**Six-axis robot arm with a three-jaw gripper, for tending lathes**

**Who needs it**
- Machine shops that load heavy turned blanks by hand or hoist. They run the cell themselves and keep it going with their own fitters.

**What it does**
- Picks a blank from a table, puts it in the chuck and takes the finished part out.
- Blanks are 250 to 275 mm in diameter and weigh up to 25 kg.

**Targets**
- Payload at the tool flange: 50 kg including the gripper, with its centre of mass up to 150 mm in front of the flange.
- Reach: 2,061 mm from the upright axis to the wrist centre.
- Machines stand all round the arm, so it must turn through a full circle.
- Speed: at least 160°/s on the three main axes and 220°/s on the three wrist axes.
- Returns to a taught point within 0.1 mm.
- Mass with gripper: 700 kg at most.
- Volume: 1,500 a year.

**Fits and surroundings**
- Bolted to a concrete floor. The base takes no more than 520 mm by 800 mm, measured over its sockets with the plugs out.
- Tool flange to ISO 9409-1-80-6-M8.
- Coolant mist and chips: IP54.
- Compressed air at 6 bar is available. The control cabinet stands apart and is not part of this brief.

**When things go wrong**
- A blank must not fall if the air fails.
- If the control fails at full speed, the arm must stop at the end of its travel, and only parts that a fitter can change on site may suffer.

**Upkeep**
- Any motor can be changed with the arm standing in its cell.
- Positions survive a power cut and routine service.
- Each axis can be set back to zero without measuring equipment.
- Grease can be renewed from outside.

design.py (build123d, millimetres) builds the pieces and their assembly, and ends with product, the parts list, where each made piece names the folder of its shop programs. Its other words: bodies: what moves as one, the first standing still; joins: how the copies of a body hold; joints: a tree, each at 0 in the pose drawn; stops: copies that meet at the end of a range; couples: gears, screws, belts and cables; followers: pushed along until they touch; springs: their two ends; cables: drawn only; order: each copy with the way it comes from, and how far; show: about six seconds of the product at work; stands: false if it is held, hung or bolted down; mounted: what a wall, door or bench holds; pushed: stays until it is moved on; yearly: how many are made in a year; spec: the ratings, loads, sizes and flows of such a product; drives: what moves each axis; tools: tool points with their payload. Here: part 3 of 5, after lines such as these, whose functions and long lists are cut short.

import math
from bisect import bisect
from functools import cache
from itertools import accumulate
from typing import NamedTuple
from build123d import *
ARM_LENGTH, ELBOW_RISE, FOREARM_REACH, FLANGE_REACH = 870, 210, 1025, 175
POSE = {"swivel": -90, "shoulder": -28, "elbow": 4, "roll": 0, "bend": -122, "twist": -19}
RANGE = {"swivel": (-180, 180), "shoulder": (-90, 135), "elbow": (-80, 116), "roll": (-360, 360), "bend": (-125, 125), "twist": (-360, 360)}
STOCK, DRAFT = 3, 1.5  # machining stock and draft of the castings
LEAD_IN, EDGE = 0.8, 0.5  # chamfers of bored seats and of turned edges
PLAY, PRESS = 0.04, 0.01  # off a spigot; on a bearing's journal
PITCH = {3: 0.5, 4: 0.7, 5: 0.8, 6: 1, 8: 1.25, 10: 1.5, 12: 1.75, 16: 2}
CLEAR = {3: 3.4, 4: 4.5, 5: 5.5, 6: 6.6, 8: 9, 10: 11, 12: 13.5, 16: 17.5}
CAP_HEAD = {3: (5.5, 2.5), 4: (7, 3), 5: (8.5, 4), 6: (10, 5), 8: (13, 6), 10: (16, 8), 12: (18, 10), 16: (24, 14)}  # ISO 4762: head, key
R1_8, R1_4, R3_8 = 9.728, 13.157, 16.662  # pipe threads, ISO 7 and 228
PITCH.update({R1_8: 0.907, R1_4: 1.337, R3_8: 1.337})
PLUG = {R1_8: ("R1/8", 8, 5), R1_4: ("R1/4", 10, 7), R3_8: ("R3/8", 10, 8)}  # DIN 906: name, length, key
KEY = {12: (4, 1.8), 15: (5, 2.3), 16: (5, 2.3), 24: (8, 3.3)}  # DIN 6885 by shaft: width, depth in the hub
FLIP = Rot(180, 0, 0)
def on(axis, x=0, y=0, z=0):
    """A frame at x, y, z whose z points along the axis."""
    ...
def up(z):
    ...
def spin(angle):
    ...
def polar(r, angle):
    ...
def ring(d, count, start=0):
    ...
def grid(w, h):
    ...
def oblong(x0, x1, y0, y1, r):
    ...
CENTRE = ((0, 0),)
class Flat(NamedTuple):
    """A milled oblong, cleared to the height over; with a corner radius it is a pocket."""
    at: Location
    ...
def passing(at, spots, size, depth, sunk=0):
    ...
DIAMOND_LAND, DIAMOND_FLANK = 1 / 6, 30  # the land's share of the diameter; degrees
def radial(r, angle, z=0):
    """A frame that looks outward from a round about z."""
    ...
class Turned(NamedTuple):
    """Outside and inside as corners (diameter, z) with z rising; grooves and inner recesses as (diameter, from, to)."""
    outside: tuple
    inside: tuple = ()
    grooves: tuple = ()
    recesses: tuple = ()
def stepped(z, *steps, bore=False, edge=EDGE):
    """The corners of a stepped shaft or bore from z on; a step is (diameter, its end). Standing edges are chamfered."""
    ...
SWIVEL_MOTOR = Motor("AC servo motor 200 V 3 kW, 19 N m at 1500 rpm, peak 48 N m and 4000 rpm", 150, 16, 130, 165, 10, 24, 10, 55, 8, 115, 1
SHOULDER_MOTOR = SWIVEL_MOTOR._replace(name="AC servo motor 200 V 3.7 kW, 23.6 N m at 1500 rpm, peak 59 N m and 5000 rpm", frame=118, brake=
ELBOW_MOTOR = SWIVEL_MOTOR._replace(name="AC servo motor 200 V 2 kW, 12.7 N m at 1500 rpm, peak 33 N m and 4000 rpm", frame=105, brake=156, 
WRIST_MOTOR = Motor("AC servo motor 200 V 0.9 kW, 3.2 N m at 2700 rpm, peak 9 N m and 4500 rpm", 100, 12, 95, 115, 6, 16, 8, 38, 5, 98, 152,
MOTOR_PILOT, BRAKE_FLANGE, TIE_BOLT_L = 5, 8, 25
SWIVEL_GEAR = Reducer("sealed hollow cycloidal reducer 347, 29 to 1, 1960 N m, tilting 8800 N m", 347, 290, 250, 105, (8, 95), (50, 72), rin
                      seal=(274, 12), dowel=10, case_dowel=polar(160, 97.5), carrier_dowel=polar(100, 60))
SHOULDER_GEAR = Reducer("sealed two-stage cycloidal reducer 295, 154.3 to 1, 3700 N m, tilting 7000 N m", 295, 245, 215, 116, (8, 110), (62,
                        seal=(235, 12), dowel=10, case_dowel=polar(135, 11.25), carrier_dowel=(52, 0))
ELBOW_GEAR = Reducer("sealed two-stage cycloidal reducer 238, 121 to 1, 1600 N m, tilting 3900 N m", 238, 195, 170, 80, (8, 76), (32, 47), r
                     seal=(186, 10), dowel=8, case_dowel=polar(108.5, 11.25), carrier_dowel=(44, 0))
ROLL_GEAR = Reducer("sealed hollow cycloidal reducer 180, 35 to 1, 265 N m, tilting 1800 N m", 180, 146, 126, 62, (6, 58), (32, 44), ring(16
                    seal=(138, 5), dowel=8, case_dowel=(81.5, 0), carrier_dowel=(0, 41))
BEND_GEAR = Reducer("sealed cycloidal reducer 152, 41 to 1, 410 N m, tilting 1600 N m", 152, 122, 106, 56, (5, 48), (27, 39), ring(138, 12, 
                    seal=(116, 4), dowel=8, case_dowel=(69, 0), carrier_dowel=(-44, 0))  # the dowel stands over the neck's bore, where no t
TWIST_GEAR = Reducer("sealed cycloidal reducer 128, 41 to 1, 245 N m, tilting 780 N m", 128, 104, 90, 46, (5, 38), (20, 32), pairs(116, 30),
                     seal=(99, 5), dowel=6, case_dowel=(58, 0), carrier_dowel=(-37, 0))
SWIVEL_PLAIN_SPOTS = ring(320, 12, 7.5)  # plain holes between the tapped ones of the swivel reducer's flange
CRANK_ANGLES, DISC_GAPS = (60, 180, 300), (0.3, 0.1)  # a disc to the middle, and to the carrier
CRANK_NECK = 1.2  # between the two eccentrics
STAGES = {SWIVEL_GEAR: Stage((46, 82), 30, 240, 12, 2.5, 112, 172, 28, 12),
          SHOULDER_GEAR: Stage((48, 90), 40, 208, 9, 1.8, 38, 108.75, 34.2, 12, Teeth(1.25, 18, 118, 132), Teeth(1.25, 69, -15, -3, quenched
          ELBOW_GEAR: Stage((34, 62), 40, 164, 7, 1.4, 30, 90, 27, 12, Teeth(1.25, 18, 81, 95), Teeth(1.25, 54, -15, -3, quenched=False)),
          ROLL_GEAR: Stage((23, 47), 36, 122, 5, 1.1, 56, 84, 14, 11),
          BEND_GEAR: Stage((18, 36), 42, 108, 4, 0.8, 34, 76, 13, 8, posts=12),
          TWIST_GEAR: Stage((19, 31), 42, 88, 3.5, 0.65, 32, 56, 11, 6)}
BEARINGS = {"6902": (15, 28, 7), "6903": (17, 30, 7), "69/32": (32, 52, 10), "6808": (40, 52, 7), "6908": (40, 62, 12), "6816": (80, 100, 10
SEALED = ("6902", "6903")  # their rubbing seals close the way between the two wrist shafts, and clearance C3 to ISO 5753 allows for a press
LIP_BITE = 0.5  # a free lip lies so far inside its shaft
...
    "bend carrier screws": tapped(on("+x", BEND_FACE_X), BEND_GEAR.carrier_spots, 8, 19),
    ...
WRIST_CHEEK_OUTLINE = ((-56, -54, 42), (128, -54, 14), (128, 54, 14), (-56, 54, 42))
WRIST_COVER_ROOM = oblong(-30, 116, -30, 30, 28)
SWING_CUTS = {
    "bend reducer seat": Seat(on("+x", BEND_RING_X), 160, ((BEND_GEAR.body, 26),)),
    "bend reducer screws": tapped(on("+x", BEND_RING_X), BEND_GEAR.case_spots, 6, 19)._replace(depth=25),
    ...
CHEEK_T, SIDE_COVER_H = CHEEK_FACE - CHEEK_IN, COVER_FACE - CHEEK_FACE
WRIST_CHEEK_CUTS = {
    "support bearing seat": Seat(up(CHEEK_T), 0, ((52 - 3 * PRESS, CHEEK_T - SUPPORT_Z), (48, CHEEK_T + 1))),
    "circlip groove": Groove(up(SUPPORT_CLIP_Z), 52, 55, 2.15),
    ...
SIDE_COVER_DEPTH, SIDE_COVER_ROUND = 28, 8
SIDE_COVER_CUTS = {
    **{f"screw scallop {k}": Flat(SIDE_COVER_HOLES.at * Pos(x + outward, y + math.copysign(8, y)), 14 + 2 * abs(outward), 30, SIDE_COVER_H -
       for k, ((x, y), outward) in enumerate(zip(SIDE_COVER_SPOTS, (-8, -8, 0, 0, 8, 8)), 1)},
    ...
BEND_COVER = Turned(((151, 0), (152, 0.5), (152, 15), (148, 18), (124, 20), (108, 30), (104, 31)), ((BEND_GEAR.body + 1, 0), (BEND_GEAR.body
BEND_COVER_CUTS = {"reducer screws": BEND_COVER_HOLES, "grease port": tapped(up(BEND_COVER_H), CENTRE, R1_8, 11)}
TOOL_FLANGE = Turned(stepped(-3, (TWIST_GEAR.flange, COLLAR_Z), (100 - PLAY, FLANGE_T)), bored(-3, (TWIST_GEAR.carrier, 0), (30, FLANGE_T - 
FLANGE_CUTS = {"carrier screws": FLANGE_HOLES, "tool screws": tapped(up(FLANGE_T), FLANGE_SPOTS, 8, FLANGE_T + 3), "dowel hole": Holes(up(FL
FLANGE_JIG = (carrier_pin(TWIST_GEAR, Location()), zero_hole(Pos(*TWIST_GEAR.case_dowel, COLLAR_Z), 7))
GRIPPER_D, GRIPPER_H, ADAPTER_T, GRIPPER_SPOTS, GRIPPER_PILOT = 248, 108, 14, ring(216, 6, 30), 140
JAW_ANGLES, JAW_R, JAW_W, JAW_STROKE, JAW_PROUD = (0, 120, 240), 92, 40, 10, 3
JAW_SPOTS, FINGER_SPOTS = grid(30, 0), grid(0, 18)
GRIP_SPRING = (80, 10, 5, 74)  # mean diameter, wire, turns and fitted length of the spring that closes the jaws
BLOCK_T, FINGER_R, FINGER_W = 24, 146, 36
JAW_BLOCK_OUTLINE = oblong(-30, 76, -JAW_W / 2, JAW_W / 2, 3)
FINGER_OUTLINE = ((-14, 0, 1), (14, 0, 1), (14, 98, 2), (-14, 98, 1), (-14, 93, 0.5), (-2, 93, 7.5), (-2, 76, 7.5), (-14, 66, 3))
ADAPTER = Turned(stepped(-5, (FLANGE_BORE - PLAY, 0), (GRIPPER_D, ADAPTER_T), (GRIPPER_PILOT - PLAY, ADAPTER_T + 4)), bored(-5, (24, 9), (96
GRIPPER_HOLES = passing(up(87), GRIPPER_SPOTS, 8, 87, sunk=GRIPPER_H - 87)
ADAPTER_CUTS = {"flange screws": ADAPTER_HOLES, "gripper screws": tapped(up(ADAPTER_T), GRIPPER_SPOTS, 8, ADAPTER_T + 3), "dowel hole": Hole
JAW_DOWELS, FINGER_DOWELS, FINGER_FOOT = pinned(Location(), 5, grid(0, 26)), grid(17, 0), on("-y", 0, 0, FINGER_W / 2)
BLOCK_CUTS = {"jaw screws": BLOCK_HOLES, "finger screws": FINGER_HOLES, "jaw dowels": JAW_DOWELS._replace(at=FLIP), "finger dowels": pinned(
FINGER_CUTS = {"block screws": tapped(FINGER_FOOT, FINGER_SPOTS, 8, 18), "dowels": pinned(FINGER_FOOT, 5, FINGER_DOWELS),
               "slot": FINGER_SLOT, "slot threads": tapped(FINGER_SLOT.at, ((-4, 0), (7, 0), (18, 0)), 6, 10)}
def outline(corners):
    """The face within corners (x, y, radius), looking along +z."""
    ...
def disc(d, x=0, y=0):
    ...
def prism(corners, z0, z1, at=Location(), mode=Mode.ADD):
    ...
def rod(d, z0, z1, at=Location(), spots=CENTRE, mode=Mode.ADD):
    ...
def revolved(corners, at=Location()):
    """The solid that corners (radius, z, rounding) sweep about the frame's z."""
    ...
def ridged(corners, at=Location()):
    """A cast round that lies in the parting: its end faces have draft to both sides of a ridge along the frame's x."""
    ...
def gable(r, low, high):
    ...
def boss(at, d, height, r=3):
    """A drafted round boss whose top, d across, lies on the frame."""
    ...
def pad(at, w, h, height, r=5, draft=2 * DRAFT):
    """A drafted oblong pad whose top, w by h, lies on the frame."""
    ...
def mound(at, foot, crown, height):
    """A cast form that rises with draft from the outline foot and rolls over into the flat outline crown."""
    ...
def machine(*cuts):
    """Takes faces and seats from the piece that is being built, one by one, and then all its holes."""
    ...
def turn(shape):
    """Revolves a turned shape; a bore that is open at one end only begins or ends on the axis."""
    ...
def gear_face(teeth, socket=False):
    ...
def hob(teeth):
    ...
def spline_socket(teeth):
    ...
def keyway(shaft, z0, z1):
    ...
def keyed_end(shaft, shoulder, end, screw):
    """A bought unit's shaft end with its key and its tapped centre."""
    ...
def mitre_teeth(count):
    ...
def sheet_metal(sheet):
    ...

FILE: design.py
@cache
def elbow_skin():
    parting = on("+x", ELBOW_PARTING)
    with BuildPart() as skin:
        add(mound(parting, WEB_FOOT, WEB_CROWN, WEB_LEFT - STOCK - ELBOW_PARTING))
        add(mound(parting, GEARBOX_FOOT, GEARBOX_CROWN, GEARBOX_LEFT - ELBOW_PARTING))
        add(mound(parting, GEARBOX_FOOT, GEARBOX_CROWN, GEARBOX_RIGHT + STOCK - ELBOW_PARTING))
        add(boss(on("+x", ELBOW_MOTOR_X + 2), 210, 70), mode=Mode.SUBTRACT)
        extrude(on("+x", ELBOW_PARTING - 24) * outline(WEB_POCKET), -100, taper=-2 * DRAFT, mode=Mode.SUBTRACT)
        fillet(skin.edges().filter_by(Plane.YZ).filter_by_position(Axis.X, ELBOW_PARTING - 24.1, ELBOW_PARTING - 23.9), 6)
        add(revolved(ELBOW_RING, on("+x")))
        for at, _ in ELBOW_LUGS:
            for top, height in ((at, ELBOW_PARTING - ELBOW_LUG_X), (at * up(-BUFFER_L) * FLIP, ELBOW_LUG_X + BUFFER_L - ELBOW_PARTING)):
                add(pad(top * Pos(-11, 0), BUFFER_W + 26, LUG_W, height, 3, DRAFT))
        add(pad(ELBOW_ZERO_BOSS * Pos(-5, 0), ZERO_BOSS_D + 10, ZERO_BOSS_D, ELBOW_ZERO_BOSS.position.X - ELBOW_PARTING + 2, 9))
        horn = ROLL_GEAR.rim[1] + ROLL_ZERO_Z + 10
        add(ridged(((0, -14, 0), (ZERO_BOSS_D / 2, -14, 0), (ZERO_BOSS_D / 2, horn, 4), (0, horn, 0)), ROLL_SEAT * Pos(*polar(ROLL_ZERO_R, ROLL_ZERO_ANGLE)) * spin(90)))
        reach = ELBOW_PARTING - TRAY_POST_AT.position.X
        add(pad(TRAY_POST_AT * on("-x", -reach, 0, -35), 24, 74, 2 * reach, 2, DRAFT))
    return skin.part


@cache
def elbow_room():
    """The chamber of the wrist's spur gears, open toward the roll reducer."""
    axis = on("-y", 0, 0, ELBOW_RISE)
    with BuildPart() as room:
        prism(CHAMBER, -CHAMBER_FRONT, -CHAMBER_REAR, axis)
        fillet(room.edges().filter_by(Plane.XZ), 4)
        add(boss(on("+y", 0, CHAMBER_REAR + STOCK, ELBOW_RISE), 44, 6, 1), mode=Mode.SUBTRACT)
        rod(124, -GEARBOX_FRONT - 20, 5 - CHAMBER_FRONT, axis)
    return room.part


def elbow_pocket():
    """The cored pocket of the elbow reducer."""
    return revolved(((0, -70, 0), (26, -70, 0), (26, -33, 0), (84, -33, 3), (93, -27, 3), (94, STOCK, 0), (117, STOCK, 0), (118, 40, 0), (0, 40, 0)), on("+x", ELBOW_CHEEK_X))


def make_elbow_housing():
    with BuildPart() as housing:
        add(elbow_skin())
        add([elbow_room(), elbow_pocket()], mode=Mode.SUBTRACT)
        machine(*ELBOW_CUTS.values(), *ELBOW_JIG)
    return housing.part


@cache
def forearm_skin():
    (root, _), (end, top) = FOREARM_SKIN[0], FOREARM_SKIN[-1]
    with BuildPart() as skin:
        with BuildSketch(Plane.XZ):
            with BuildLine():
                Spline(*FOREARM_SKIN)
                Polyline((end, top), (0, top), (0, -2 * STOCK), (root, -2 * STOCK), FOREARM_SKIN[0])
            make_face()
        revolve(axis=Axis.Z)
        add(spin(90) * gable(root + 2, -STOCK - 1.5, FOREARM_L + STOCK + 1), mode=Mode.INTERSECT)
    return skin.part


def make_forearm():
    with BuildPart() as forearm:
        add(forearm_skin(), rotation=(0, 0, 45))
        add(revolved(FOREARM_ROOM), mode=Mode.SUBTRACT)
        machine(*FOREARM_CUTS.values())
    return forearm.part


@cache
def wrist_body_skin():
    back, rim = WRIST_BACK + 2, FOREARM_D / 2
    with BuildPart() as skin:
        add(ridged(((0, -CARTRIDGE_SEAT - 3, 0), (NOSE_R, -CARTRIDGE_SEAT - 3, 0), (NOSE_R, 17.5, 0), (57, 35.5, 3), (57, BEND_FACE_X + 7, 0), (0, BEND_FACE_X + 7, 0)), on("+x")))
        add(ridged(((0, 0, 0), (NOSE_R - 2.5, 0, 0), (NOSE_R - 2.5, 38, 30), (NECK_R, 56, 30), (NECK_R, 112, 20), (rim, 132, 4), (rim, back, 0), (45, back + 2, 0), (44, back + 6, 0), (0, back + 6, 0)), on("-y")))
        fillet(skin.edges(Select.NEW), 3)
        add(ridged(((0, -50, 0), (13, -50, 0), (11, STOCK, 0), (0, STOCK, 0)), on("-x", *CLIP_AT.position)))
        fillet(skin.edges(Select.NEW), 3)
        add(ridged(((0, -20, 0), (8, -20, 0), (7.5, 2, 0), (0, 2, 0)), BEND_ZERO_AT))
    return skin.part


@cache
def wrist_body_room():
    with BuildPart() as room:
        rod(55, -15, BEND_FACE_X + 30, on("+x"))
        rod(38, -CARTRIDGE_SEAT - 25, 0, on("+x"))
        rod(MITRE_ROOM_D, 0, MITRE_ROOM_L, on("-y"))
        rod(NECK_CORE, MITRE_ROOM_L, WRIST_BACK + 35, on("-y"))
    return room.part


def make_wrist_body():
    with BuildPart() as body:
        add(wrist_body_skin())
        add(wrist_body_room(), mode=Mode.SUBTRACT)
        machine(*WRIST_BODY_CUTS.values())
    return body.part

@cache
def swing_skin():
    front, inner = TWIST_RING_Y + 2, BEND_FACE_X + 5

    def wall(side, x0, x1):
        """A side wall that is thickest at the parting."""
        section = ((x0, 0, 0), (x0 + 2, -80, 0), (x1 - 2, -80, 0), (x1, 0, 0), (x1 - 2, 80, 0), (x0 + 2, 80, 0))
        return on("+x", x0 - 1) * Solid.extrude(outline(side), (0, 0, x1 - x0 + 2)) & on("+y") * Solid.extrude(outline(section), (0, 0, front + 5))

    with BuildPart() as skin:
        add(ridged(((0, 84, 0), (24, 86, 4), (31, 92, 6), (33, 101, 5), (65, 104, 8), (65, front + 2, 0), (0, front + 2, 0)), on("+y")))
        add(ridged(((0, -CHEEK_IN - 3, 0), (39, -CHEEK_IN - 3, 0), (39, -29, 4), (26, -19, 0), (0, -19, 0)), on("+x", 0, TWIST_MITRE_Y)))
        add(ridged(((0, -35, 0), (31, -35, 0), (31, 18, 10), (26, 30, 10), (26, inner + 6, 0), (0, inner + 6, 0)), on("+x", 0, TWIST_MITRE_Y + 3)))
        add(wall(((67.5, -54, 10), (front - 1, -54, 0), (front + 0.5, 0, 0), (front - 1, 54, 0), (67.5, 54, 10), (66, 0, 0)), -CHEEK_IN - 3, -CARTRIDGE_SEAT))
        add(wall(((20, -72, 0), (front - 1, -42, 0), (front + 0.2, 0, 0), (front - 1, 42, 0), (20, 72, 0)), inner + 1, BEND_RING_X - 1))
        add(ridged(((0, inner - 2, 0), (58, inner - 2, 0), (77, inner, 3), (77, BEND_RING_X + 4, 0), (0, BEND_RING_X + 4, 0)), on("+x")))
        add(on("+x", 0, 60) * gable(150, -CHEEK_IN - STOCK + 0.2, 100), mode=Mode.INTERSECT)
    return skin.part


def swing_room():
    return on("+x", BEND_FACE_X - 2) * Solid.make_cylinder(BEND_GEAR.body / 2 - STOCK, BEND_RING_X - BEND_FACE_X + 10)


def make_swing_housing():
    with BuildPart() as housing:
        add(swing_skin())
        add(swing_room(), mode=Mode.SUBTRACT)
        machine(*SWING_CUTS.values())
    return housing.part


# ================================================================ turned and milled pieces


def turned_piece(shape, *cuts):
    with BuildPart() as piece:
        turn(shape)
        machine(*cuts)
    return piece.part


def make_cable_tube():
    return turned_piece(CABLE_TUBE, TUBE_HOLES)


def make_forearm_hub():
    return turned_piece(FOREARM_HUB, *HUB_CUTS.values())


def make_bearing_cartridge():
    return turned_piece(CARTRIDGE, CARTRIDGE_HOLES)


def make_bearing_spacer():
    return turned_piece(SPACER)


def make_idler_stud():
    return turned_piece(IDLER_STUD)


def make_pivot_pin():
    return turned_piece(PIVOT_PIN, PIVOT_THREAD)


def make_bend_cover():
    return turned_piece(BEND_COVER, *BEND_COVER_CUTS.values())


def make_tool_flange():
    return turned_piece(TOOL_FLANGE, *FLANGE_CUTS.values(), *FLANGE_JIG)


def make_gripper_adapter():
    return turned_piece(ADAPTER, *ADAPTER_CUTS.values())


def make_stop_lever():
    with BuildPart() as lever:
        prism(LEVER_OUTLINE, 0, LEVER_T)
        machine(*LEVER_CUTS.values())
    return lever.part


def make_wrist_cheek():
    with BuildPart() as cheek:
        prism(WRIST_CHEEK_OUTLINE, 0, CHEEK_T)
        machine(*WRIST_CHEEK_CUTS.values())
    return cheek.part


def make_side_cover():
    with BuildPart() as cover:
        prism(WRIST_CHEEK_OUTLINE, 0, SIDE_COVER_H)
        fillet(cover.edges().group_by(Axis.Z)[-1], SIDE_COVER_ROUND)
        prism(WRIST_COVER_ROOM, 0, SIDE_COVER_DEPTH, mode=Mode.SUBTRACT)
        machine(*SIDE_COVER_CUTS.values())
    return cover.part


def make_jaw_block():
    with BuildPart() as block:
        prism(JAW_BLOCK_OUTLINE, 0, BLOCK_T)
        machine(*BLOCK_CUTS.values())
    return block.part


def make_finger():
    with BuildPart() as finger:
        prism(FINGER_OUTLINE, 0, FINGER_W)
        machine(*FINGER_CUTS.values())
    return finger.part


# ================================================================ gears and shafts


def keyed_gear(blank, teeth, shaft, length):
    with BuildPart() as gear:
        turn(blank)
        hob(teeth)
        keyway(shaft, 0, length)
    return gear.part


def screwed_gear(blank, teeth, holes):
    with BuildPart() as gear:
        turn(blank)
        hob(teeth)
        machine(holes)
    return gear.part


def make_centre_gear():
    return screwed_gear(CENTRE_GEAR, CENTRE_GEAR_TEETH, CENTRE_GEAR_HOLES)


def make_swivel_pinion():
    return keyed_gear(SWIVEL_PINION, SWIVEL_PINION_TEETH, SWIVEL_MOTOR.shaft, SWIVEL_PINION_TEETH.z1)


def make_shoulder_input_gear():
    return keyed_gear(INPUT_GEARS[SHOULDER_GEAR], STAGES[SHOULDER_GEAR].sun, SHOULDER_MOTOR.shaft, INPUT_SOCKET - 3)


def make_elbow_input_gear():
    return keyed_gear(INPUT_GEARS[ELBOW_GEAR], STAGES[ELBOW_GEAR].sun, ELBOW_MOTOR.shaft, INPUT_SOCKET - 3)


def wrist_pinion(axis):
    return keyed_gear(PINION_BLANKS[axis], PINIONS[axis], WRIST_MOTOR.shaft, PINIONS[axis].z1)


def make_roll_pinion():
    return wrist_pinion("roll")


def make_bend_pinion():
    return wrist_pinion("bend")


def make_twist_pinion():
    return wrist_pinion("twist")


def make_roll_gear():
    return screwed_gear(WHEEL_BLANKS["roll"], WHEELS["roll"], ROLL_WHEEL_HOLES)


def make_bend_gear():
    with BuildPart() as gear:
        turn(WHEEL_BLANKS["bend"])
        hob(WHEELS["bend"])
        spline_socket(BEND_WHEEL_SOCKET)
    return gear.part


def make_twist_gear():
    return keyed_gear(WHEEL_BLANKS["twist"], WHEELS["twist"], 15, WHEEL_Y["bend"] - WHEEL_Y["twist"])


def make_bend_shaft():
    with BuildPart() as tube:
        turn(BEND_TUBE)
        for spline in TUBE_SPLINES:
            hob(spline)
    return tube.part


SHAFT_KEY_AT = on("+x", 15 / 2 - SHAFT_KEY_DEPTH, 0, SHAFT_KEY_Z)
SHAFT_KEYWAY = Flat(SHAFT_KEY_AT, KEY[15][0], SHAFT_KEY_L, SHAFT_KEY_DEPTH + 1, KEY[15][0] / 2)


def make_twist_shaft():
    with BuildPart() as shaft:
        turn(TWIST_SHAFT)
        spline_socket(TWIST_SHAFT_SOCKET)
        machine(SHAFT_KEYWAY)
    return shaft.part


def make_mitre_shaft():
    with BuildPart() as shaft:
        turn(MITRE_SHAFT)
        mitre_teeth(SMALL_MITRE)
        hob(SHAFT_SPLINE)
        machine(MITRE_SHAFT_THREAD)
    return shaft.part


def make_hollow_mitre_gear():
    with BuildPart() as gear:
        turn(DRIVE_MITRE)
        mitre_teeth(LARGE_MITRE)
        spline_socket(DRIVE_MITRE_SOCKET)
    return gear.part


def keyed_mitre(blank, count):
    with BuildPart() as gear:
        turn(blank)
        mitre_teeth(count)
        keyway(MITRE_BORE, 0, blank.outside[-1][1])
    return gear.part


def make_bend_mitre_gear():
    return keyed_mitre(BEND_MITRE, LARGE_MITRE)


def make_twist_mitre_gear():
    return keyed_mitre(TWIST_MITRE, SMALL_MITRE)


def make_side_gear():
    with BuildPart() as gear:
        turn(SIDE_GEAR)
        hob(SIDE_GEAR_TEETH)
        spline_socket(SIDE_GEAR_SOCKET)
    return gear.part


def make_idler_gear():
    with BuildPart() as gear:
        turn(IDLER)
        hob(IDLER_TEETH)
    return gear.part


# ================================================================ sheet metal and board


def make_connector_plate():
    return sheet_metal(CONNECTOR_PLATE)


def make_harness_pan():
    return sheet_metal(HARNESS_PAN)


def make_harness_post():
    return sheet_metal(HARNESS_POST)


def make_harness_shield():
    return sheet_metal(HARNESS_SHIELD)


def make_pad_plate():
    return sheet_metal(PAD_PLATE)


def make_motor_guard():
    return sheet_metal(MOTOR_GUARD)


def make_core_cover():
    return sheet_metal(CORE_COVER)


def make_arm_bracket():
    return sheet_metal(ARM_BRACKET)


def make_elbow_tray():
    return sheet_metal(TRAY)


def make_tray_cover():
    return sheet_metal(TRAY_COVER)


def make_side_bracket():
    return sheet_metal(SIDE_BRACKET)


def make_supply_board():
    with BuildPart() as board:
        with BuildSketch():
            Rectangle(*BOARD_SIZE)
            with Locations(*BOARD_SPOTS):
                Circle(1.6, mode=Mode.SUBTRACT)
        extrude(amount=BOARD_T)
    return board.part


# ================================================================ bought pieces


def make_screw(size, length):
    head, key = CAP_HEAD[size]
    with BuildPart() as screw:
        turn(Turned(((size - 1, -length), (size, 0.5 - length), (size, 0), (head, 0), (head, 0.9 * size), (head - 0.2 * size, size))))
        with BuildSketch(Plane.XY.offset(size)):
            RegularPolygon(key / 2, 6, major_radius=False)
        extrude(amount=-0.55 * size, mode=Mode.SUBTRACT)
    return screw.part


def make_ring(bore, d, width):
    """A washer, or a ring of a bearing."""
    with BuildPart() as part:
        rod(d, 0, width)
        rod(bore, 0, width, mode=Mode.SUBTRACT)
    return part.part


def make_bearing_ring(number, inner):
    """The inner ring with the row of balls, or the outer ring with its groove and shields."""
    bore, d, width = BEARINGS[number]
    gap, h = 0 if inner else 0.03, (d - bore) / 2
    race, crest, side = bore / 2 + 0.32 * h + gap, bore / 2 + 0.8 * h + gap, 0.25 * h + gap
    row = ((race, width / 2 - side, 0), (crest, width / 2 - side, side), (crest, width / 2 + side, side), (race, width / 2 + side, 0))
    if inner:
        corners = ((bore / 2, width, 0), (bore / 2, 0, 0), (race, 0, 0), *row, (race, width, 0))
    else:
        rim = d / 2 - 0.32 * h
        corners = ((d / 2, width, 0), (d / 2, 0, 0), (rim, 0, 0), (race, 0.5, 0), *row, (race, width - 0.5, 0), (rim, width, 0))
    with BuildPart() as part:
        revolve(Plane.XZ * outline(corners), Axis.Z)
    return part.part


def make_lip_seal(shaft, d, width):
    """The air side lies on z = 0."""
    r, h = shaft / 2, (d - shaft) / 2
    corners = ((0.2, 0), (1, 0), (1, 0.9), (0.93, 1), (0.74, 1), (0.72, 0.28), (0.3, 0.28), (0.3, 0.95), (0.16, 0.95), (-LIP_BITE / h, 0.72), (0.16, 0.28))
    with BuildPart() as seal:
        revolve(Plane.XZ * outline([(r + a * h, b * width, 0) for a, b in corners]), Axis.Z)
    return seal.part


def make_circlip(bore, d, width):
    with BuildPart() as clip:
        add(make_ring(bore, d, width))
        prism(oblong(0, d, -3, 3, 0), 0, width, mode=Mode.SUBTRACT)
    return clip.part


def make_grease_plug(size):
    _, length, key = PLUG[size]
    with BuildPart() as plug:
        rod(size, -length, 0)
        with BuildSketch():
            RegularPolygon(key / 2, 6, major_radius=False)
        extrude(amount=-length / 2, mode=Mode.SUBTRACT)
    return plug.part


def make_key():
    w = KEY[15][0]
    with BuildPart() as key:
        prism(oblong(-w / 2, w / 2, -SHAFT_KEY_L / 2, SHAFT_KEY_L / 2, w / 2), 0, w)
    return key.part


def make_dowel(d):
    return turned_piece(Turned(stepped(0, (d, 2 * d), edge=d / 10)))


def make_diamond_pin(d):
    """A round shank, and a head that is ground away to two lands on y."""
    land = DIAMOND_LAND * d / 2
    relief = ((land, d / 2, 0), (land + d / 2 * math.tan(math.radians(DIAMOND_FLANK)), 0, 0), (land, -d / 2, 0), (d, -d / 2, 0), (d, d / 2, 0))
    with BuildPart() as pin:
        turn(Turned(stepped(0, (d + 2 * PRESS, d - EDGE), (d - PLAY, 2 * d), edge=d / 10)))
        for angle in (0, 180):
            prism(relief, d - EDGE, 2 * d, spin(angle), Mode.SUBTRACT)
    return pin.part


def make_spring(mean, wire, turns, length):
    """A compression spring with ground ends, as fitted."""
    with BuildPart() as spring:
        with BuildLine():
            coil = Helix((length - wire / 2) / turns, length - wire / 2, mean / 2, (0, 0, wire / 4))
        with BuildSketch(Plane(coil @ 0, z_dir=coil % 0)):
            Circle(wire / 2)
        sweep(is_frenet=True)
        split(bisect_by=Plane.XY)
        split(bisect_by=Plane.XY.offset(length), keep=Keep.BOTTOM)
    return spring.part


def make_buffer(length, width, height):
    with BuildPart() as buffer:
        add(pad(up(height), length - 2, width - 2, height, 3))
        machine(passing(up(BUFFER_BACK), BUFFER_SPOTS, 5, BUFFER_BACK, sunk=height))
    return buffer.part


def make_core_plug():
    d, height, wall = CORE_PLUG
    r = d / 2 + 4 * PRESS
    with BuildPart() as plug:
        add(revolved(((0, 0, 0), (r, 0, wall + 1), (r, height, 0), (r - wall, height, 0), (r - wall, wall, 1), (0, wall, 0))))
    return plug.part


def motor_bore(motor):
    return round(0.55 * motor.flange)


def motor_bearing(motor):
    """Bore, outside and width of the motor's two bearings."""
    return motor.shaft + 6, 2 * motor.shaft + 12, motor.plate - 2


def motor_seal(motor):
    journal = motor_bearing(motor)[0]
    return journal, journal + 12, MOTOR_PILOT


def plug_seat(motor):
    return on("+x", motor.width / 2, 0, -motor.plug)


def motor_section(motor, inset=0):
    """A square with its corners notched for the flange screws."""
    side, notch = motor.width / 2 - inset, motor.spots[0][0] - 1.2 * motor.screw
    corner = ((side, notch, 2), (notch, notch, motor.screw), (notch, side, 2))
    return [(*tuple(Vector(x, y).rotate(Axis.Z, 90 * k))[:2], r) for k in range(4) for x, y, r in corner]


def make_motor_stator(motor):
    half, (_, seat, width) = motor.flange / 2, motor_bearing(motor)
    with BuildPart() as stator:
        prism(oblong(-half, half, -half, half, 0.14 * motor.flange), -motor.plate, 0)
        rod(motor.pilot - PLAY, 0, MOTOR_PILOT)
        for inset, z0, z1 in ((0, motor.plate, motor.plate + 14), (2.5, motor.plate + 14, motor.frame - 50), (0, motor.frame - 50, motor.frame)):
            prism(motor_section(motor, inset), -z1, -z0)
        with BuildSketch(Plane.XY.offset(-motor.plate)):  # cooling ribs
            with PolarLocations(motor.width / 2 - 2, 4), GridLocations(0, motor.width / 8, 1, 5):
                Rectangle(3, motor.width / 20)
        extrude(amount=motor.plate - motor.frame)
        rod(CLEAR[motor.screw], -motor.plate, 0, spots=motor.spots, mode=Mode.SUBTRACT)
        rod(motor.tie_bolt, -motor.frame, TIE_BOLT_L - motor.frame, spots=motor.tie_spots, mode=Mode.SUBTRACT)
        rod(motor_bore(motor), width - motor.frame, -width, mode=Mode.SUBTRACT)
        rod(seat, -motor.frame, 0, mode=Mode.SUBTRACT)
        rod(motor_seal(motor)[1], 0, MOTOR_PILOT, mode=Mode.SUBTRACT)
    return stator.part


def make_motor_rotor(motor):
    journal, _, width = motor_bearing(motor)
    with BuildPart() as rotor:
        rod(journal, -motor.frame - 4, motor.shoulder)
        rod(journal + 6, width - motor.frame, -width)
        rod(journal + 6, -motor.frame - 4, -motor.frame)
        rod(motor_bore(motor) - 2, width + 6 - motor.frame, -width - 6)
        rod(motor_bore(motor), -motor.frame - 10, -motor.frame - 4)  # brake disc
        rod(10, -motor.brake - 8, -motor.frame)
        rod(30, -motor.brake - 10, -motor.brake - 8)  # code disc
        keyed_end(motor.shaft, motor.shoulder, motor.reach, motor.end_screw)
    return rotor.part


def make_motor_brake(motor):
    d, shoulder = motor.width - 12, 25 - motor.brake
    with BuildPart() as brake:
        turn(Turned(((d - 14, -motor.brake), (d, 4 - motor.brake), (d, shoulder)), grooves=tuple((d - 5, z - motor.brake, z + 2 - motor.brake) for z in (7, 12, 17))))
        prism(motor_section(motor), shoulder, -motor.frame)
        rod(2.7 * motor.tie_bolt, shoulder, -motor.frame - BRAKE_FLANGE, spots=motor.tie_spots, mode=Mode.SUBTRACT)
        rod(CLEAR[motor.tie_bolt], shoulder, -motor.frame, spots=motor.tie_spots, mode=Mode.SUBTRACT)
        rod(motor_bore(motor) + 2, -motor.frame - 10.3, -motor.frame, mode=Mode.SUBTRACT)
        rod(11, -motor.brake, 0, mode=Mode.SUBTRACT)
    return brake.part


ENCODER_D, ENCODER_PLUG = 66, 48


def make_motor_encoder(motor):
    with BuildPart() as encoder:
        add(boss(on("-z", z=-motor.length), ENCODER_D - 4, motor.length - motor.brake, 8))
        add(pad(on("-z", z=-motor.length), ENCODER_D, ENCODER_D - 18, motor.length - motor.brake, 2, 15), mode=Mode.INTERSECT)
        rod(16, 20, ENCODER_PLUG, on("+x", z=-motor.brake - 14))
        rod(34, -motor.brake - 14, -motor.brake, mode=Mode.SUBTRACT)
    return encoder.part


PLUG_RISE, PLUG_REACH = 26, 42


def make_motor_plug():
    """A keyed angle plug for power and brake on its socket; the cable leaves along +x."""
    with BuildPart() as plug:
        prism(oblong(-15, 15, -15, 15, 4), 0, 4)
        add(boss(up(PLUG_RISE + 14), 26, PLUG_RISE + 12, 9))
        rod(22, 0, PLUG_REACH - 12, on("+x", z=PLUG_RISE))
        rod(26, PLUG_REACH - 14, PLUG_REACH, on("+x", z=PLUG_RISE))
    return plug.part


def rear_sizes(gear):
    """Case and carrier behind the carrier's face plate; the last reducer is stepped down there."""
    return (gear.body - 8, gear.carrier - 10) if gear is TWIST_GEAR else (gear.body, gear.carrier)

def make_reducer_case(gear):
    stage, (body, carrier) = STAGES[gear], rear_sizes(gear)
    near, far = stage.discs[0] + 0.1, stage.discs[1] - 0.1
    with BuildPart() as case:
        rod(gear.body - PLAY, -gear.rim[1], -gear.case[0])
        rod(body - PLAY, -gear.case[1], -gear.rim[1])
        rod(gear.flange, -gear.rim[1], -gear.rim[0])
        rod(gear.case_screw if gear is SWIVEL_GEAR else CLEAR[gear.case_screw], *gear.rim, FLIP, gear.case_spots, Mode.SUBTRACT)
        if gear is SWIVEL_GEAR:
            rod(CLEAR[gear.case_screw], *gear.rim, FLIP, SWIVEL_PLAIN_SPOTS, Mode.SUBTRACT)
        rod(gear.dowel, -gear.rim[1], -gear.rim[0], spots=(gear.case_dowel,), mode=Mode.SUBTRACT)
        rod(gear.seal[0], -gear.case[0] - gear.seal[1], 0, mode=Mode.SUBTRACT)
        rod(gear.carrier + 1, stage.bearing - stage.discs[0], 0, mode=Mode.SUBTRACT)
        for d, z0, z1 in ((carrier + 1, 0, near), (stage.pin_circle, near, far), (carrier + 1, far, gear.length)):
            rod(d, z0, z1, FLIP, mode=Mode.SUBTRACT)
        rod(stage.pin, near, far, FLIP, ring(stage.pin_circle, stage.pins))
    return case.part


def crank_spots(stage):
    return tuple(polar(stage.post_circle / 2, a) for a in CRANK_ANGLES)


def disc_spots(stage):
    """Where the carrier's posts, and any crankshafts, pass through the discs."""
    return ring(stage.post_circle, stage.posts, 0 if stage.sun else 30)


BEND_CARRIER_HOLES = passing(on("-z", z=8 - BEND_GEAR.length), BEND_GEAR.carrier_spots, 8, BEND_GEAR.length, sunk=9)


def make_reducer_carrier(gear):
    stage, d = STAGES[gear], rear_sizes(gear)[1]
    (near, far), seat = stage.discs, d - 2 * stage.bearing
    with BuildPart() as carrier:
        rod(gear.carrier - PLAY, stage.bearing - near + 0.1, 0)
        rod(seat, -near, 0)
        rod(stage.post, -far, -near, spots=disc_spots(stage)[::2 if stage.sun else 1])
        rod(seat, -gear.length, -far)
        rod(d - 4, -gear.length, -far - stage.bearing)
        if stage.sun:
            rod(stage.eccentric - 8, -gear.length, 0, spots=crank_spots(stage), mode=Mode.SUBTRACT)
            rod(stage.planet.tip + 2, stage.planet.z0 - 1, 0, spots=crank_spots(stage), mode=Mode.SUBTRACT)
        rod(gear.bore, -gear.length, -8 if gear is TWIST_GEAR else 0, mode=Mode.SUBTRACT)
        rod(gear.dowel, -gear.dowel - 1, 0, spots=(gear.carrier_dowel,), mode=Mode.SUBTRACT)
        if gear is SWIVEL_GEAR:
            rod(BASE_CUTS["grease way"].d, -near, 0, spots=BASE_CUTS["grease way"].spots, mode=Mode.SUBTRACT)
        if gear is BEND_GEAR:
            machine(BEND_CARRIER_HOLES)
        else:
            rod(gear.carrier_screw, -2 * gear.carrier_screw, 0, spots=gear.carrier_spots, mode=Mode.SUBTRACT)
    return carrier.part


def make_main_bearing(gear):
    d, width = rear_sizes(gear)[1], STAGES[gear].bearing
    return make_ring(d - 2 * width, d + 0.9, width)


def make_reducer_seal(gear):
    return make_lip_seal(gear.carrier, *gear.seal)


def make_eccentric(gear):
    """Two opposed eccentrics: on a crankshaft with its planet gear, or on a sleeve for the input shaft."""
    stage = STAGES[gear]
    (near, far), middle = stage.discs, sum(stage.discs) / 2
    with BuildPart() as crank:
        rod(stage.eccentric - 0.2, CRANK_NECK / 2 - middle, -near - 0.1, Pos(stage.throw, 0))
        rod(stage.eccentric - 2 * stage.throw - 0.3, 0, CRANK_NECK, up(-middle - CRANK_NECK / 2))
        rod(stage.eccentric - 0.2, 0.1 - far, -middle - CRANK_NECK / 2, Pos(-stage.throw, 0))
        if stage.planet:
            rod(stage.eccentric - 8.1, 2 - gear.length, stage.planet.z0)
            extrude(up(stage.planet.z0) * gear_face(stage.planet), stage.planet.z1 - stage.planet.z0, dir=(0, 0, 1), clean=False)
        else:
            rod(gear.bore - 1, -far, -near, mode=Mode.SUBTRACT)
    return crank.part


def make_cycloid_disc(gear):
    stage, points = STAGES[gear], []
    for k in range(6 * (stage.pins - 1)):
        turned_by = 60 * k / (stage.pins - 1)
        pin, throw = Vector(*polar(stage.pin_circle / 2, turned_by)), Vector(*polar(stage.throw, stage.pins * turned_by))
        points.append(pin - throw - (pin - throw * stage.pins).normalized() * (stage.pin / 2 + 0.3))
    lobes = Wire([Edge.make_three_point_arc(points[k - 1], points[k], points[k + 1]) for k in range(0, len(points), 2)])
    holes = [disc(gear.bore + 2 * stage.throw if stage.sun else stage.eccentric), *[disc(stage.post + 2 * stage.throw + 0.2, *spot) for spot in disc_spots(stage)]]
    with BuildPart() as lobed:
        extrude(Face(lobes, [hole.outer_wire() for hole in holes]), (stage.discs[1] - stage.discs[0]) / 2 - sum(DISC_GAPS), dir=(0, 0, 1), clean=False)
    return lobed.part


SWIVEL_INPUT_FACE, ROLL_INPUT_FACE = CENTRE_GEAR_Z - DECK_Z, ROLL_FACE_Y - WHEEL_Y["roll"] - WHEELS["roll"].z1


def make_swivel_input():
    with BuildPart() as sleeve:
        rod(SWIVEL_GEAR.bore - 1, 70, SWIVEL_INPUT_FACE, FLIP)
        rod(130, SWIVEL_INPUT_FACE - 10, SWIVEL_INPUT_FACE, FLIP)
        rod(80 + PRESS, SWIVEL_INPUT_FACE, SWIVEL_INPUT_FACE + CENTRE_GEAR_HUB + 10, FLIP)
        rod(TUBE_D + 3, 0, 200, FLIP, mode=Mode.SUBTRACT)
        rod(6, SWIVEL_INPUT_FACE - 10, SWIVEL_INPUT_FACE, FLIP, CENTRE_GEAR_SPOTS, Mode.SUBTRACT)
    return sleeve.part


def make_roll_input():
    with BuildPart() as sleeve:
        rod(48 - PLAY, 20, ROLL_INPUT_FACE + 10, FLIP)
        rod(76, ROLL_INPUT_FACE - 12, ROLL_INPUT_FACE, FLIP)
        rod(40, 0, 200, FLIP, mode=Mode.SUBTRACT)
        rod(5, ROLL_INPUT_FACE - 12, ROLL_INPUT_FACE, FLIP, ROLL_WHEEL_SPOTS, Mode.SUBTRACT)
    return sleeve.part


def mitre_floor(count):
    return mitre_corner(count, -1.3, True)[1]


def make_wrist_input(count, shoulder, end):
    """The input shaft of a wrist reducer, drawn from the apex of the mitre gear that it carries."""
    with BuildPart() as shaft:
        rod(BEND_GEAR.bore - 1, shoulder, end)
        rod(16 - PLAY, shoulder - SHIM / 2, shoulder)  # centres the shim
        keyed_end(MITRE_BORE, shoulder, mitre_floor(count) + 0.5, 5)
    return shaft.part


def clamp_rise(d):
    return CLAMP_FOOT + d / 2 + 2


def make_clamp(d, span, screw):
    """A cable clamp on a foot with two holes; the cable runs along y."""
    # Its band opens for the cable and grips it through a rubber lining, which fills the gap drawn here
    axis = on("+y", z=clamp_rise(d))
    with BuildPart() as clamp:
        prism(oblong(-span / 2 - 8, span / 2 + 8, -12, 12, 4), 0, CLAMP_FOOT)
        rod(d + 9, -11, 11, axis)
        rod(d + 2, -12, 12, axis, mode=Mode.SUBTRACT)
        rod(CLEAR[screw], 0, CLAMP_FOOT, spots=grid(span, 0), mode=Mode.SUBTRACT)
    return clamp.part


SWIVEL_RING_AT, SWIVEL_STUD = on("+y", z=29), (14, 22, 2.5)  # the stud's neck, head, and the height of that head


def make_swivel_foot():
    neck, head, height = SWIVEL_STUD
    with BuildPart() as foot:
        prism(oblong(-CONDUIT_CLAMP[1] / 2 - 8, CONDUIT_CLAMP[1] / 2 + 8, -15, 15, 4), 0, CLAMP_FOOT)
        rod(neck + 0.2, 0, CLAMP_FOOT, mode=Mode.SUBTRACT)
        rod(head + 0.2, 0, height + 0.4, mode=Mode.SUBTRACT)
        rod(CLEAR[CONDUIT_CLAMP[2]], 0, CLAMP_FOOT, spots=CONDUIT_CLAMP_SPOTS, mode=Mode.SUBTRACT)
    return foot.part


def make_swivel_ring():
    """The conduit slides through it along y; it turns on its stud about z."""
    (neck, head, height), r = SWIVEL_STUD, CONDUIT_D / 2
    with BuildPart() as guide:
        add(revolved(((r + 1, -11, 2.5), (r + 4.5, -11, 0), (r + 4.5, 11, 0), (r + 1, 11, 2.5)), SWIVEL_RING_AT))
        rod(head - 2, CLAMP_FOOT + 0.1, SWIVEL_RING_AT.position.Z - r - 1.2)
        rod(neck, 0.3, CLAMP_FOOT + 0.1)
        rod(head, 0.3, height + 0.3)
    return guide.part


def in_clip(d):
    return on("+y", d / 2 + 9, 0, d / 2 + 3)


def make_clip(d, play=0.4, hole=CLEAR[6]):
    """A lined band round a cable that runs along y; the screw stands at the origin."""
    axis, tab = in_clip(d), hole / 2 + 4.2
    with BuildPart() as clip:
        prism(oblong(-tab, axis.position.X - 1, -tab, tab, 3), 0, CLIP_T)
        rod(d + 6, -8.7, 8.7, axis)
        rod(d + play, -9, 9, axis, mode=Mode.SUBTRACT)
        rod(hole, 0, CLIP_T, mode=Mode.SUBTRACT)
    return clip.part


CLIP_BUSH_D, CLIP_BUSH_RIM, CLIP_BUSH_H = 11, 1, CLIP_T + 2.5


def make_clip_bush():
    """The screw clamps this eyelet, and the clip turns between its rims."""
    with BuildPart() as bush:
        rod(CLIP_BUSH_D, 0, CLIP_BUSH_H)
        for z in (0, CLIP_BUSH_H - CLIP_BUSH_RIM):
            rod(CLIP_BUSH_D + 5, z, z + CLIP_BUSH_RIM)
        rod(CLEAR[6], 0, CLIP_BUSH_H, mode=Mode.SUBTRACT)
    return bush.part


def make_cable_tie(on_bracket=True):
    """Round the harness, which runs along z, and through two holes of a bracket on its -y side."""
    with BuildPart() as tie:
        with BuildSketch():
            for grown, mode in ((TIE_T, Mode.ADD), (0, Mode.SUBTRACT)):
                Circle(HARNESS_D / 2 + grown, mode=mode)
                if on_bracket:
                    Rectangle(TIE_PITCH - 3.5 + 2 * grown, TIE_BACK + grown, align=(Align.CENTER, Align.MAX), mode=mode)
        extrude(amount=TIE_W / 2, both=True)
        prism(oblong(-4, 4, HARNESS_D / 2 + 0.3, HARNESS_D / 2 + 5.6, 1), -4, 4)
    return tie.part


BUSH_T = 3  # a bush guards the harness at each end of the cable tube


def make_cable_bush():
    return turned_piece(Turned(((TUBE_BORE - 2, -12), (TUBE_BORE + 0.6, -10), (TUBE_BORE + 0.6, 0), (TUBE_D, 0), (TUBE_D, BUSH_T)), stepped(-12, (TUBE_BORE - 6, BUSH_T), bore=True, edge=1.5)))


def make_cable_boot():
    """It caps the cable tube, and its neck grips the harness where that is potted in its sleeve."""
    bell, neck = TUBE_D + 3, HARNESS_D
    outside = ((BOOT_D, 0), (BOOT_D, BOOT_FLANGE), (bell + 6, BOOT_FLANGE), (bell + 6, 11), (neck + 6, 22), (neck + 6, BOOT_H))
    return turned_piece(Turned(outside, ((bell, 0), (bell, 9), (neck, 20), (neck, BOOT_H))), passing(up(BOOT_FLANGE), BOOT_SPOTS, 4, BOOT_FLANGE))


def make_gasket():
    with BuildPart() as gasket:
        with BuildSketch():
            RectangleRounded(GASKET_REBATE.w, GASKET_REBATE.h, GASKET_REBATE.r)
            RectangleRounded(*BOX_MOUTH, mode=Mode.SUBTRACT)
        extrude(amount=GASKET_T)
    return gasket.part


SIGN_SIZE = (80, 30, 0.5)


def make_warning_sign():
    w, h, t = SIGN_SIZE
    with BuildPart() as sign:
        prism(oblong(-w / 2, w / 2, -h / 2, h / 2, 3), 0, t)
    return sign.part


NUT_H, TERMINAL_T, TERMINAL_END = 5.2, 1, on("+x", 26.5, 0, 2.8)


def make_nut(thread, flats, height, collar=0):
    with BuildPart() as nut:
        with BuildSketch():
            RegularPolygon(flats / 2, 6, major_radius=False)
        extrude(amount=height)
        if collar:
            rod(flats - 1, height, height + collar)
        rod(thread, 0, height + collar, mode=Mode.SUBTRACT)
    return nut.part


def make_ring_terminal():
    with BuildPart() as terminal:
        rod(12, 0, TERMINAL_T)
        prism(oblong(0, 14, -2.4, 2.4, 0), 0, TERMINAL_T)
        rod(6.7, -13.5, 0, TERMINAL_END)
        rod(5.6, -7, 0, TERMINAL_END, mode=Mode.SUBTRACT)
        rod(6.4, 0, TERMINAL_T, mode=Mode.SUBTRACT)
    return terminal.part


def make_inlet():
    w, h = INLET_SIZE
    with BuildPart() as inlet:
        prism(oblong(-w / 2, w / 2, -h / 2, h / 2, 4), 0, 4)
        prism(oblong(-w / 2, w / 2, -46, 46, 5), 4, 29)
        prism(oblong(-17, 17, -42, 42, 2), -18, 0)
        prism(oblong(-17, 17, -42, 42, 2), 16, 29, mode=Mode.SUBTRACT)
        rod(CLEAR[4], 0, 4, spots=INLET_SPOTS, mode=Mode.SUBTRACT)
        for end in (spin(0), spin(180)):  # the two locking levers are drawn shut and as one with the housing
            for x in (w / 2 + 2, -w / 2 - 4):
                prism(((16, 8, 4), (32, 8, 4), (66, 34, 3), (62, 42, 3), (24, 42, 4)), x, x + 2, end * on("+x"))
            for side in ("+x", "-x"):
                rod(8, w / 2, INLET_LEVER_W / 2, end * on(side, 0, 25, 15))
            rod(5, -w / 2 - 2, w / 2 + 2, end * on("+x", 0, 60, 36))
    return inlet.part


def make_air_inlet():
    with BuildPart() as inlet:
        prism([(x, y, 0) for x, y in ring(24, 6)], 0, 8)
        rod(AIR_D - 2, 8, 24)
        rod(R3_8, -18, 0)
        rod(8, -18, 24, mode=Mode.SUBTRACT)
    return inlet.part


def make_battery():
    w, h, t = BATTERY_SIZE
    with BuildPart() as pack:
        prism(oblong(-w / 2, w / 2, 6, 6 + h, 4), 0, t)
        prism(oblong(-6, 6, -6, 8, 3), 0, 2)
        rod(CLEAR[4], 0, 2, mode=Mode.SUBTRACT)
    return pack.part


def make_standoff():
    with BuildPart() as post:
        prism([(x, y, 0) for x, y in ring(6.35, 6)], 0, STANDOFF)
        rod(3, -PANEL_T, 0)
        rod(3, STANDOFF - 7, STANDOFF, mode=Mode.SUBTRACT)
    return post.part


def make_junction_box():
    w, h, t = JUNCTION_SIZE
    with BuildPart() as box:
        prism(oblong(-w / 2, w / 2, -h / 2, h / 2, 4), 0, t - 4)
        prism(oblong(3 - w / 2, w / 2 - 3, 3 - h / 2, h / 2 - 3, 2), 3, t, mode=Mode.SUBTRACT)
        for mouth, spots, d in JUNCTION_GLANDS:
            nut = d + 6 + 4 * len(spots)
            prism([(x, y, 0) for x, y in ring(1.2 * nut, 6)], -GLAND_L, 5 - GLAND_L, mouth)
            add(boss(mouth, nut - 2, GLAND_L))
            rod(d, -GLAND_L - 4, 0, mouth, spots, Mode.SUBTRACT)
        rod(CLEAR[5], 0, 3, spots=JUNCTION_SPOTS, mode=Mode.SUBTRACT)
    return box.part


def make_junction_lid():
    w, h, t = JUNCTION_SIZE
    with BuildPart() as lid:
        prism(oblong(-w / 2, w / 2, -h / 2, h / 2, 4), t - 4, t)
        fillet(lid.edges().group_by(Axis.Z)[-1], 2)
    return lid.part


def make_tool_plug():
    """Its lead leaves along +x."""
    with BuildPart() as plug:
        turn(Turned(stepped(-12, (10, 0), (30, 18))))
        add(boss(up(TOOL_PLUG_RISE + 16), 30, 42, 12))
        for d, z0, z1 in ((24, 0, TOOL_PLUG_REACH), (30, 22, 32), (30, 36, 46)):
            rod(d, z0, z1, on("+x", z=TOOL_PLUG_RISE))
    return plug.part


VALVE_H = 24


def make_valve():
    with BuildPart() as valve:
        prism(oblong(-30, 30, -14, 14, 2), 0, VALVE_H)
        prism(oblong(-58, 58, -11, 11, 3), 2, VALVE_H - 2)
        rod(CLEAR[4], 0, VALVE_H, spots=VALVE_SPOTS, mode=Mode.SUBTRACT)
    return valve.part


REGULATOR_T = 40
REGULATOR_PORT, SWITCH_STEM, SWITCH_L = on("+x", 21, -10, REGULATOR_T / 2), 62, 85


def make_regulator():
    with BuildPart() as regulator:
        prism(oblong(-21, 21, -20, 14, 5), 0, REGULATOR_T)
        add(boss(on("+y", 0, 50, REGULATOR_T / 2), 26, 36))
        rod(CLEAR[4], 0, REGULATOR_T, spots=REGULATOR_SPOTS, mode=Mode.SUBTRACT)
        rod(R1_4, -11, 0, REGULATOR_PORT, mode=Mode.SUBTRACT)
    return regulator.part


def make_pressure_switch():
    """On a tee, which takes the air hose at its far end; the switch hangs toward -x."""
    with BuildPart() as switch:
        turn(Turned(stepped(-8, (R1_4, 0), (18, 8), (14, SWITCH_STEM - 12), (20, SWITCH_STEM + 12))))
        for d, z0, z1 in ((12, 0, 22), (18, 22, SWITCH_L - 12), (11, SWITCH_L - 12, SWITCH_L)):
            rod(d, z0, z1, on("-x", z=SWITCH_STEM))
        rod(8, -8, SWITCH_STEM + 12, mode=Mode.SUBTRACT)
    return switch.part


FITTING_MOUTH, HOLDING_VALVE_H = on("+x", 18, 0, 14), 32


def make_air_fitting(height):
    """A banjo on a G1/8 stem; its tube leaves along +x."""
    with BuildPart() as fitting:
        rod(R1_8, -7, 0)
        prism([(x, y, 0) for x, y in ring(16, 6)], 0, 5)
        rod(13, 5, height)
        rod(11, -FITTING_MOUTH.position.X, 0, FITTING_MOUTH)
        rod(6, -FITTING_MOUTH.position.X, 0, FITTING_MOUTH, mode=Mode.SUBTRACT)
        rod(5, -7, FITTING_MOUTH.position.Z + 1, mode=Mode.SUBTRACT)
    return fitting.part


JAW_SECTION = ((-20, 0, 0), (-20, -12, 0), (-27, -12, 0), (-27, -26, 0), (27, -26, 0), (27, -12, 0), (20, -12, 0), (20, 0, 0))
MANIFOLD_AT = spin(225) * Pos(GRIPPER_D / 2 + 22, 0, 10)
SENSOR_AT = MANIFOLD_AT * Pos(13, 0, 28)
PISTON_D, PISTON_L, WEDGE_Z = 140, 50, GRIPPER_H - 26
GRIP_SPRING_Z = WEDGE_Z + 2 * JAW_STROKE - GRIP_SPRING[-1]
CLOSE_PORT, OPEN_PORT = (radial(GRIPPER_D / 2, angle, z) * spin(90) for angle, z in ((162, 43), (198, 36)))  # the drillings behind them are left off
SLOT_FLOOR, JAW_SWITCH_W, JAW_SWITCH_L, JAW_SWITCH_AT = GRIPPER_D / 2 - 7, 8, 26, spin(JAW_ANGLES[1]) * up(39)
SENSOR_SLOT = oblong(SLOT_FLOOR, SLOT_FLOOR + JAW_SWITCH_W, -JAW_SWITCH_W / 2, JAW_SWITCH_W / 2, 0)
SWITCH_SEAT, SWITCH_GRIP = on("+x", SLOT_FLOOR, 0, 19), 4.5
SWITCH_SCREW_AT = JAW_SWITCH_AT * SWITCH_SEAT


def make_gripper_body():
    with BuildPart() as body:
        turn(Turned(stepped(0, (GRIPPER_D, GRIPPER_H), edge=2), ((GRIPPER_PILOT, 0), (GRIPPER_PILOT, 5), (0, 5)), ((GRIPPER_D - 3, GRIPPER_H - 32, GRIPPER_H - 30),)))
        for angle in JAW_ANGLES:
            prism(JAW_SECTION, JAW_R - 32 - JAW_STROKE, GRIPPER_D, spin(angle) * on("+x", z=GRIPPER_H), Mode.SUBTRACT)
            prism(SENSOR_SLOT, 0, GRIPPER_H, spin(angle), Mode.SUBTRACT)
        prism(oblong(-30, 22, -24, 24, 4), 0, 28, MANIFOLD_AT)
        rod(PISTON_D + 0.1, WEDGE_Z - PISTON_L - 2 * JAW_STROKE, WEDGE_Z + 2 * JAW_STROKE, mode=Mode.SUBTRACT)
        rod(8, -15, 0, SENSOR_AT, mode=Mode.SUBTRACT)
        rod(3, -8, 0, SWITCH_SCREW_AT, mode=Mode.SUBTRACT)
        for port in (CLOSE_PORT, OPEN_PORT):
            rod(R1_8, -10, 0, port, mode=Mode.SUBTRACT)
        machine(GRIPPER_HOLES)
    return body.part


def make_gripper_piston():
    """Its wedge drives the jaws out and in by as much as it travels."""
    # The hooks that draw the jaws in are left off
    waist = 2 * (JAW_R - 32) - 0.4
    outside = ((PISTON_D, -JAW_STROKE - PISTON_L), (PISTON_D, -JAW_STROKE), (waist + 2 * JAW_STROKE, -JAW_STROKE), (waist - 2 * JAW_STROKE, JAW_STROKE))
    pocket, floor = sum(GRIP_SPRING[:2]) + 3, GRIP_SPRING_Z - WEDGE_Z
    return turned_piece(Turned(outside, ((0, floor), (pocket, floor), (pocket, JAW_STROKE))))


def make_jaw_switch():
    with BuildPart() as switch:
        prism(SENSOR_SLOT, 0, JAW_SWITCH_L)
        rod(3.4, 0, JAW_SWITCH_W, SWITCH_SEAT, mode=Mode.SUBTRACT)
        rod(6, SWITCH_GRIP, JAW_SWITCH_W, SWITCH_SEAT, mode=Mode.SUBTRACT)
    return switch.part


def make_gripper_sensor():
    with BuildPart() as sensor:
        rod(8, -12, 0)
        rod(12, 0, 44)
        prism(oblong(-8, 30, -10, 10, 3), 44, 64)
    return sensor.part


def make_gripper_jaw():
    with BuildPart() as jaw:
        prism(oblong(-32, 32, -19.95, 19.95, 0), -JAW_PROUD - 13, 0)
        prism(oblong(-32, 32, -26.9, 26.9, 0), -JAW_PROUD - 25.95, -JAW_PROUD - 12.05)
        rod(10, -20, 0, spots=JAW_SPOTS, mode=Mode.SUBTRACT)
        machine(JAW_DOWELS)
    return jaw.part


# ================================================================ where each copy stands, in the order of assembly

BASE, HEAD = spin(-POSE["swivel"]), Location()
ARM = SHOULDER * Rot(-POSE["shoulder"], 0, 0)
ELBOW = ARM * up(ARM_LENGTH) * Rot(POSE["elbow"], 0, 0)
FORE = ELBOW * up(ELBOW_RISE) * Rot(0, POSE["roll"], 0)
WRIST = FORE * Pos(0, FOREARM_REACH, 0)
SWING = WRIST * Rot(POSE["bend"], 0, 0)
TOOL = SWING * on("+y", y=FLANGE_REACH) * spin(POSE["twist"])

BLUE, BLACK, STEEL, GEAR_STEEL = "#0a62e0 paint", "black paint", "ground steel", "case-hardening steel 16MnCr5"
PIECES, PLACES, BODIES, JOINS, JOINTS, COUPLES = {}, {}, {"base": []}, [], [], []


def point(at, x=0, y=0, z=0):
    return [round(v, 4) for v in (at * Pos(x, y, z)).position]


def way(at, sign=1):
    return [round(sign * v, 7) for v in at.z_axis.direction]


def place(name, body, *frames):
    """Notes copies of a piece on a body, and gives their names."""
    first = len(PLACES.setdefault(name, []))
    names = [f"{name}-{first + k + 1}" for k in range(len(frames))]
    PLACES[name] += frames
    BODIES.setdefault(body, []).extend(names)
    return names


def made(name, material, finish, body, *frames):
    # The A356 castings go out to a heat treater for T6 between foundry and mill, for the shop has no furnace for it
    PIECES[name] = {"folder": name.lower().replace(" ", "_"), "material": material, "finish": finish}
    return place(name, body, *frames)


def bought(name, sold_as, finish, grams, body, *frames, material="steel", **more):
    PIECES[name] = {"bought": sold_as, "material": material, "finish": finish, "grams": round(grams, 1), **more}
    return place(name, body, *frames)


def standard(name, sold_as, body, *frames, **more):
    PIECES[name] = {"bought": sold_as, **more}
    return place(name, body, *frames)


def gear_piece(name, body, *frames):
    return made(name, GEAR_STEEL, "blackened steel", body, *frames)


def bracket(name, body, *frames, finish=BLACK):
    return made(name, "mild steel S235", finish, body, *frames)


def threads(size, spots, z0, z1, male=False):
    return [{"male": male, "d": size, "pitch": PITCH[size], "from": [x, y, z0], "to": [x, y, z1]} for x, y in spots]


def ports(size, depth, *frames):
    return [{"male": False, "d": size, "pitch": PITCH[size], "from": point(at), "to": point(at, z=-depth)} for at in frames]


def put(names, at, travel):
    """A step of the order: the copies come along the frame's z, from below if the travel is negative."""
    return {"put": names, "from": way(at, math.copysign(1, travel)), "travel": abs(travel)}


def group(name, first, steps, at, travel):
    return [{"group": name, "steps": [{"put": first}, *steps]}, put(["@" + name], at, travel)]


def screws(body, at, spots, size, length):
    # Class 12.9, tightened to torque (to that of 8.8 in or on aluminium) and set with thread locker, which also seals those that pass into grease
    names = standard(f"Screw M{size}x{length}", f"ISO4762 M{size}x{length}", body, *[at * Pos(*spot) for spot in spots], finish=BLUE if (size, length) in PAINTED else "zinc steel")
    return put(names, at, length + 5)


PAINTED = {(12, 100), (12, 60), (10, 35), (8, 70), (8, 35), (8, 30), (6, 40), (6, 25), (5, 25), (5, 10)}


def bolted(body, link, holes, length):
    step = screws(body, link * holes.at, holes.spots, holes.size, length)
    return {**step, "travel": step["travel"] + holes.over}


HARD_WASHERS = {8: (8.4, 15, 1.6), 10: (10.5, 18, 1.6)}  # ISO 7092


def washered(body, at, spots, size, length, over=0):
    """Screws whose heads bear on cast aluminium through hardened washers."""
    bore, d, t = HARD_WASHERS[size]
    washers = bought(f"Washer {size}", f"hardened washer {bore} x {d} x {t}, ISO 7092, 300 HV", BLUE, 0.0062 * (d * d - bore * bore) * t, body, *[at * Pos(*spot) for spot in spots])
    return [put(washers, at, 10 + over), {**screws(body, at * up(t), spots, size, length), "travel": length + 5 + over}]


def dowels(body, link, holes, host):
    """Pins that are pressed half way into those holes of the copy host. The last is a diamond pin, relieved toward the pilot or the round dowel."""
    d, at, (*others, (x, y)) = holes.d, link * holes.at, holes.spots
    names = [name for spot in others for name in standard(f"Dowel {d}", f"ISO2338 {d}x{2 * d}", body, at * Pos(*spot, -d))]
    names += bought(f"Diamond pin {d}", f"diamond locating pin {d} x {2 * d}, hardened and ground, shank p6", STEEL, 0.0098 * d ** 3, body, at * Pos(x, y, -d) * spin(math.degrees(math.atan2(y, x))))
    JOINS.extend([name, host, "press"] for name in names)
    return put(names, at, d + 4)


def buffers(body, link, seats, name="Stop buffer", size=ARM_BUFFER):
    sold_as = "stop pad {} x {} x {}, urethane 95 Shore A on a steel back, two sunk holes for M5".format(*size)
    return [step for at in (link * seat.at for seat in seats)
            for step in (put(bought(name, sold_as, "black rubber", 0.0022 * math.prod(size), body, at, material="TPU"), at, 15), screws(body, at * up(BUFFER_BACK), BUFFER_SPOTS, 5, 14))]


SHIMS = {15: 21, 16: 22, 40: 50}  # DIN 988: outside by bore


def shim(bore, body, at):
    return bought(f"Shim {bore}", f"shim ring {bore} x {SHIMS[bore]} x {SHIM}, steel, DIN 988", "bright steel", 0.0062 * (SHIMS[bore] ** 2 - bore ** 2) * SHIM, body, at)


END_WASHERS = {18: (5.3, 18, 2), 24: (5.3, 24, 2), 34: (8.4, 34, 3)}


def end_screw(body, at, size, length, d=18):
    """The washer and screw that hold a gear on a shaft's end."""
    bore, _, t = END_WASHERS[d]
    washer = bought(f"End washer {d}", f"shaft end washer {bore} x {d} x {t}", "blackened steel", 0.0058 * d * d * t, body, at)
    return [put(washer, at, 10), screws(body, at * up(t), CENTRE, size, length)]


def bearing(number, at, inner_body, outer_body, on_shaft=None, in_bore=None):
    """Both rings of a ball bearing; on_shaft and in_bore name the copies in which it is a press fit."""
    bore, d, width = BEARINGS[number]
    grams, rings = 0.0046 * (d * d - bore * bore) * width, []
    for side, body, share, seat in (("inner", inner_body, 0.33, on_shaft), ("outer", outer_body, 0.67, in_bore)):
        rings += bought(f"Bearing {number.replace('/', '_')} {side} ring", f"deep groove ball bearing {number}{'-2RS C3' * (number in SEALED)}, {bore} x {d} x {width}", STEEL, share * grams, body, at, material="bearing steel")
        if seat:
            JOINS.append([rings[-1], seat, "press"])
    return rings


def lip_seal(size, body, at, housing):
    names = bought(f"Lip seal {size[0]}", "rotary shaft seal {} x {} x {}, type A, nbr".format(*size), "black rubber", 0.0016 * (size[1] ** 2 - size[0] ** 2) * size[2], body, at, material="rubber")
    JOINS.append([names[0], housing, "press"])
    return names


def grease_plugs(body, link, ports):
    # The faces that close a grease chamber go together with liquid gasket
    return [put(bought(f"Grease plug {PLUG[size][0].replace('/', '_')}", f"taper screw plug DIN906 {PLUG[size][0]}, steel, hexagon socket {PLUG[size][2]}", "zinc steel", 0.005 * size * size * PLUG[size][1], body, link * at,
                       threads=threads(size, CENTRE, 0, -PLUG[size][1], True)), link * at, 22) for at, size in ports]


def hinge(name, parent, at, moves=None, **more):
    JOINTS.append({"name": name, "type": "hinge", "on": parent, "moves": moves or name, "at": point(at), "axis": way(at), **more})
    if name in RANGE:
        JOINTS[-1]["range"] = [end - POSE[name] for end in RANGE[name]]


def geared(name, parent, at, drive, ratio, between, unit=False):
    hinge(name, parent, at)
    COUPLES.append({"follows": name, "drive": drive, "ratio": ratio, "between": between, **({"unit": True} if unit else {})})


POWER_PLUGS, ENCODER_PLUGS, MOTOR_PARTS = {}, {}, {}
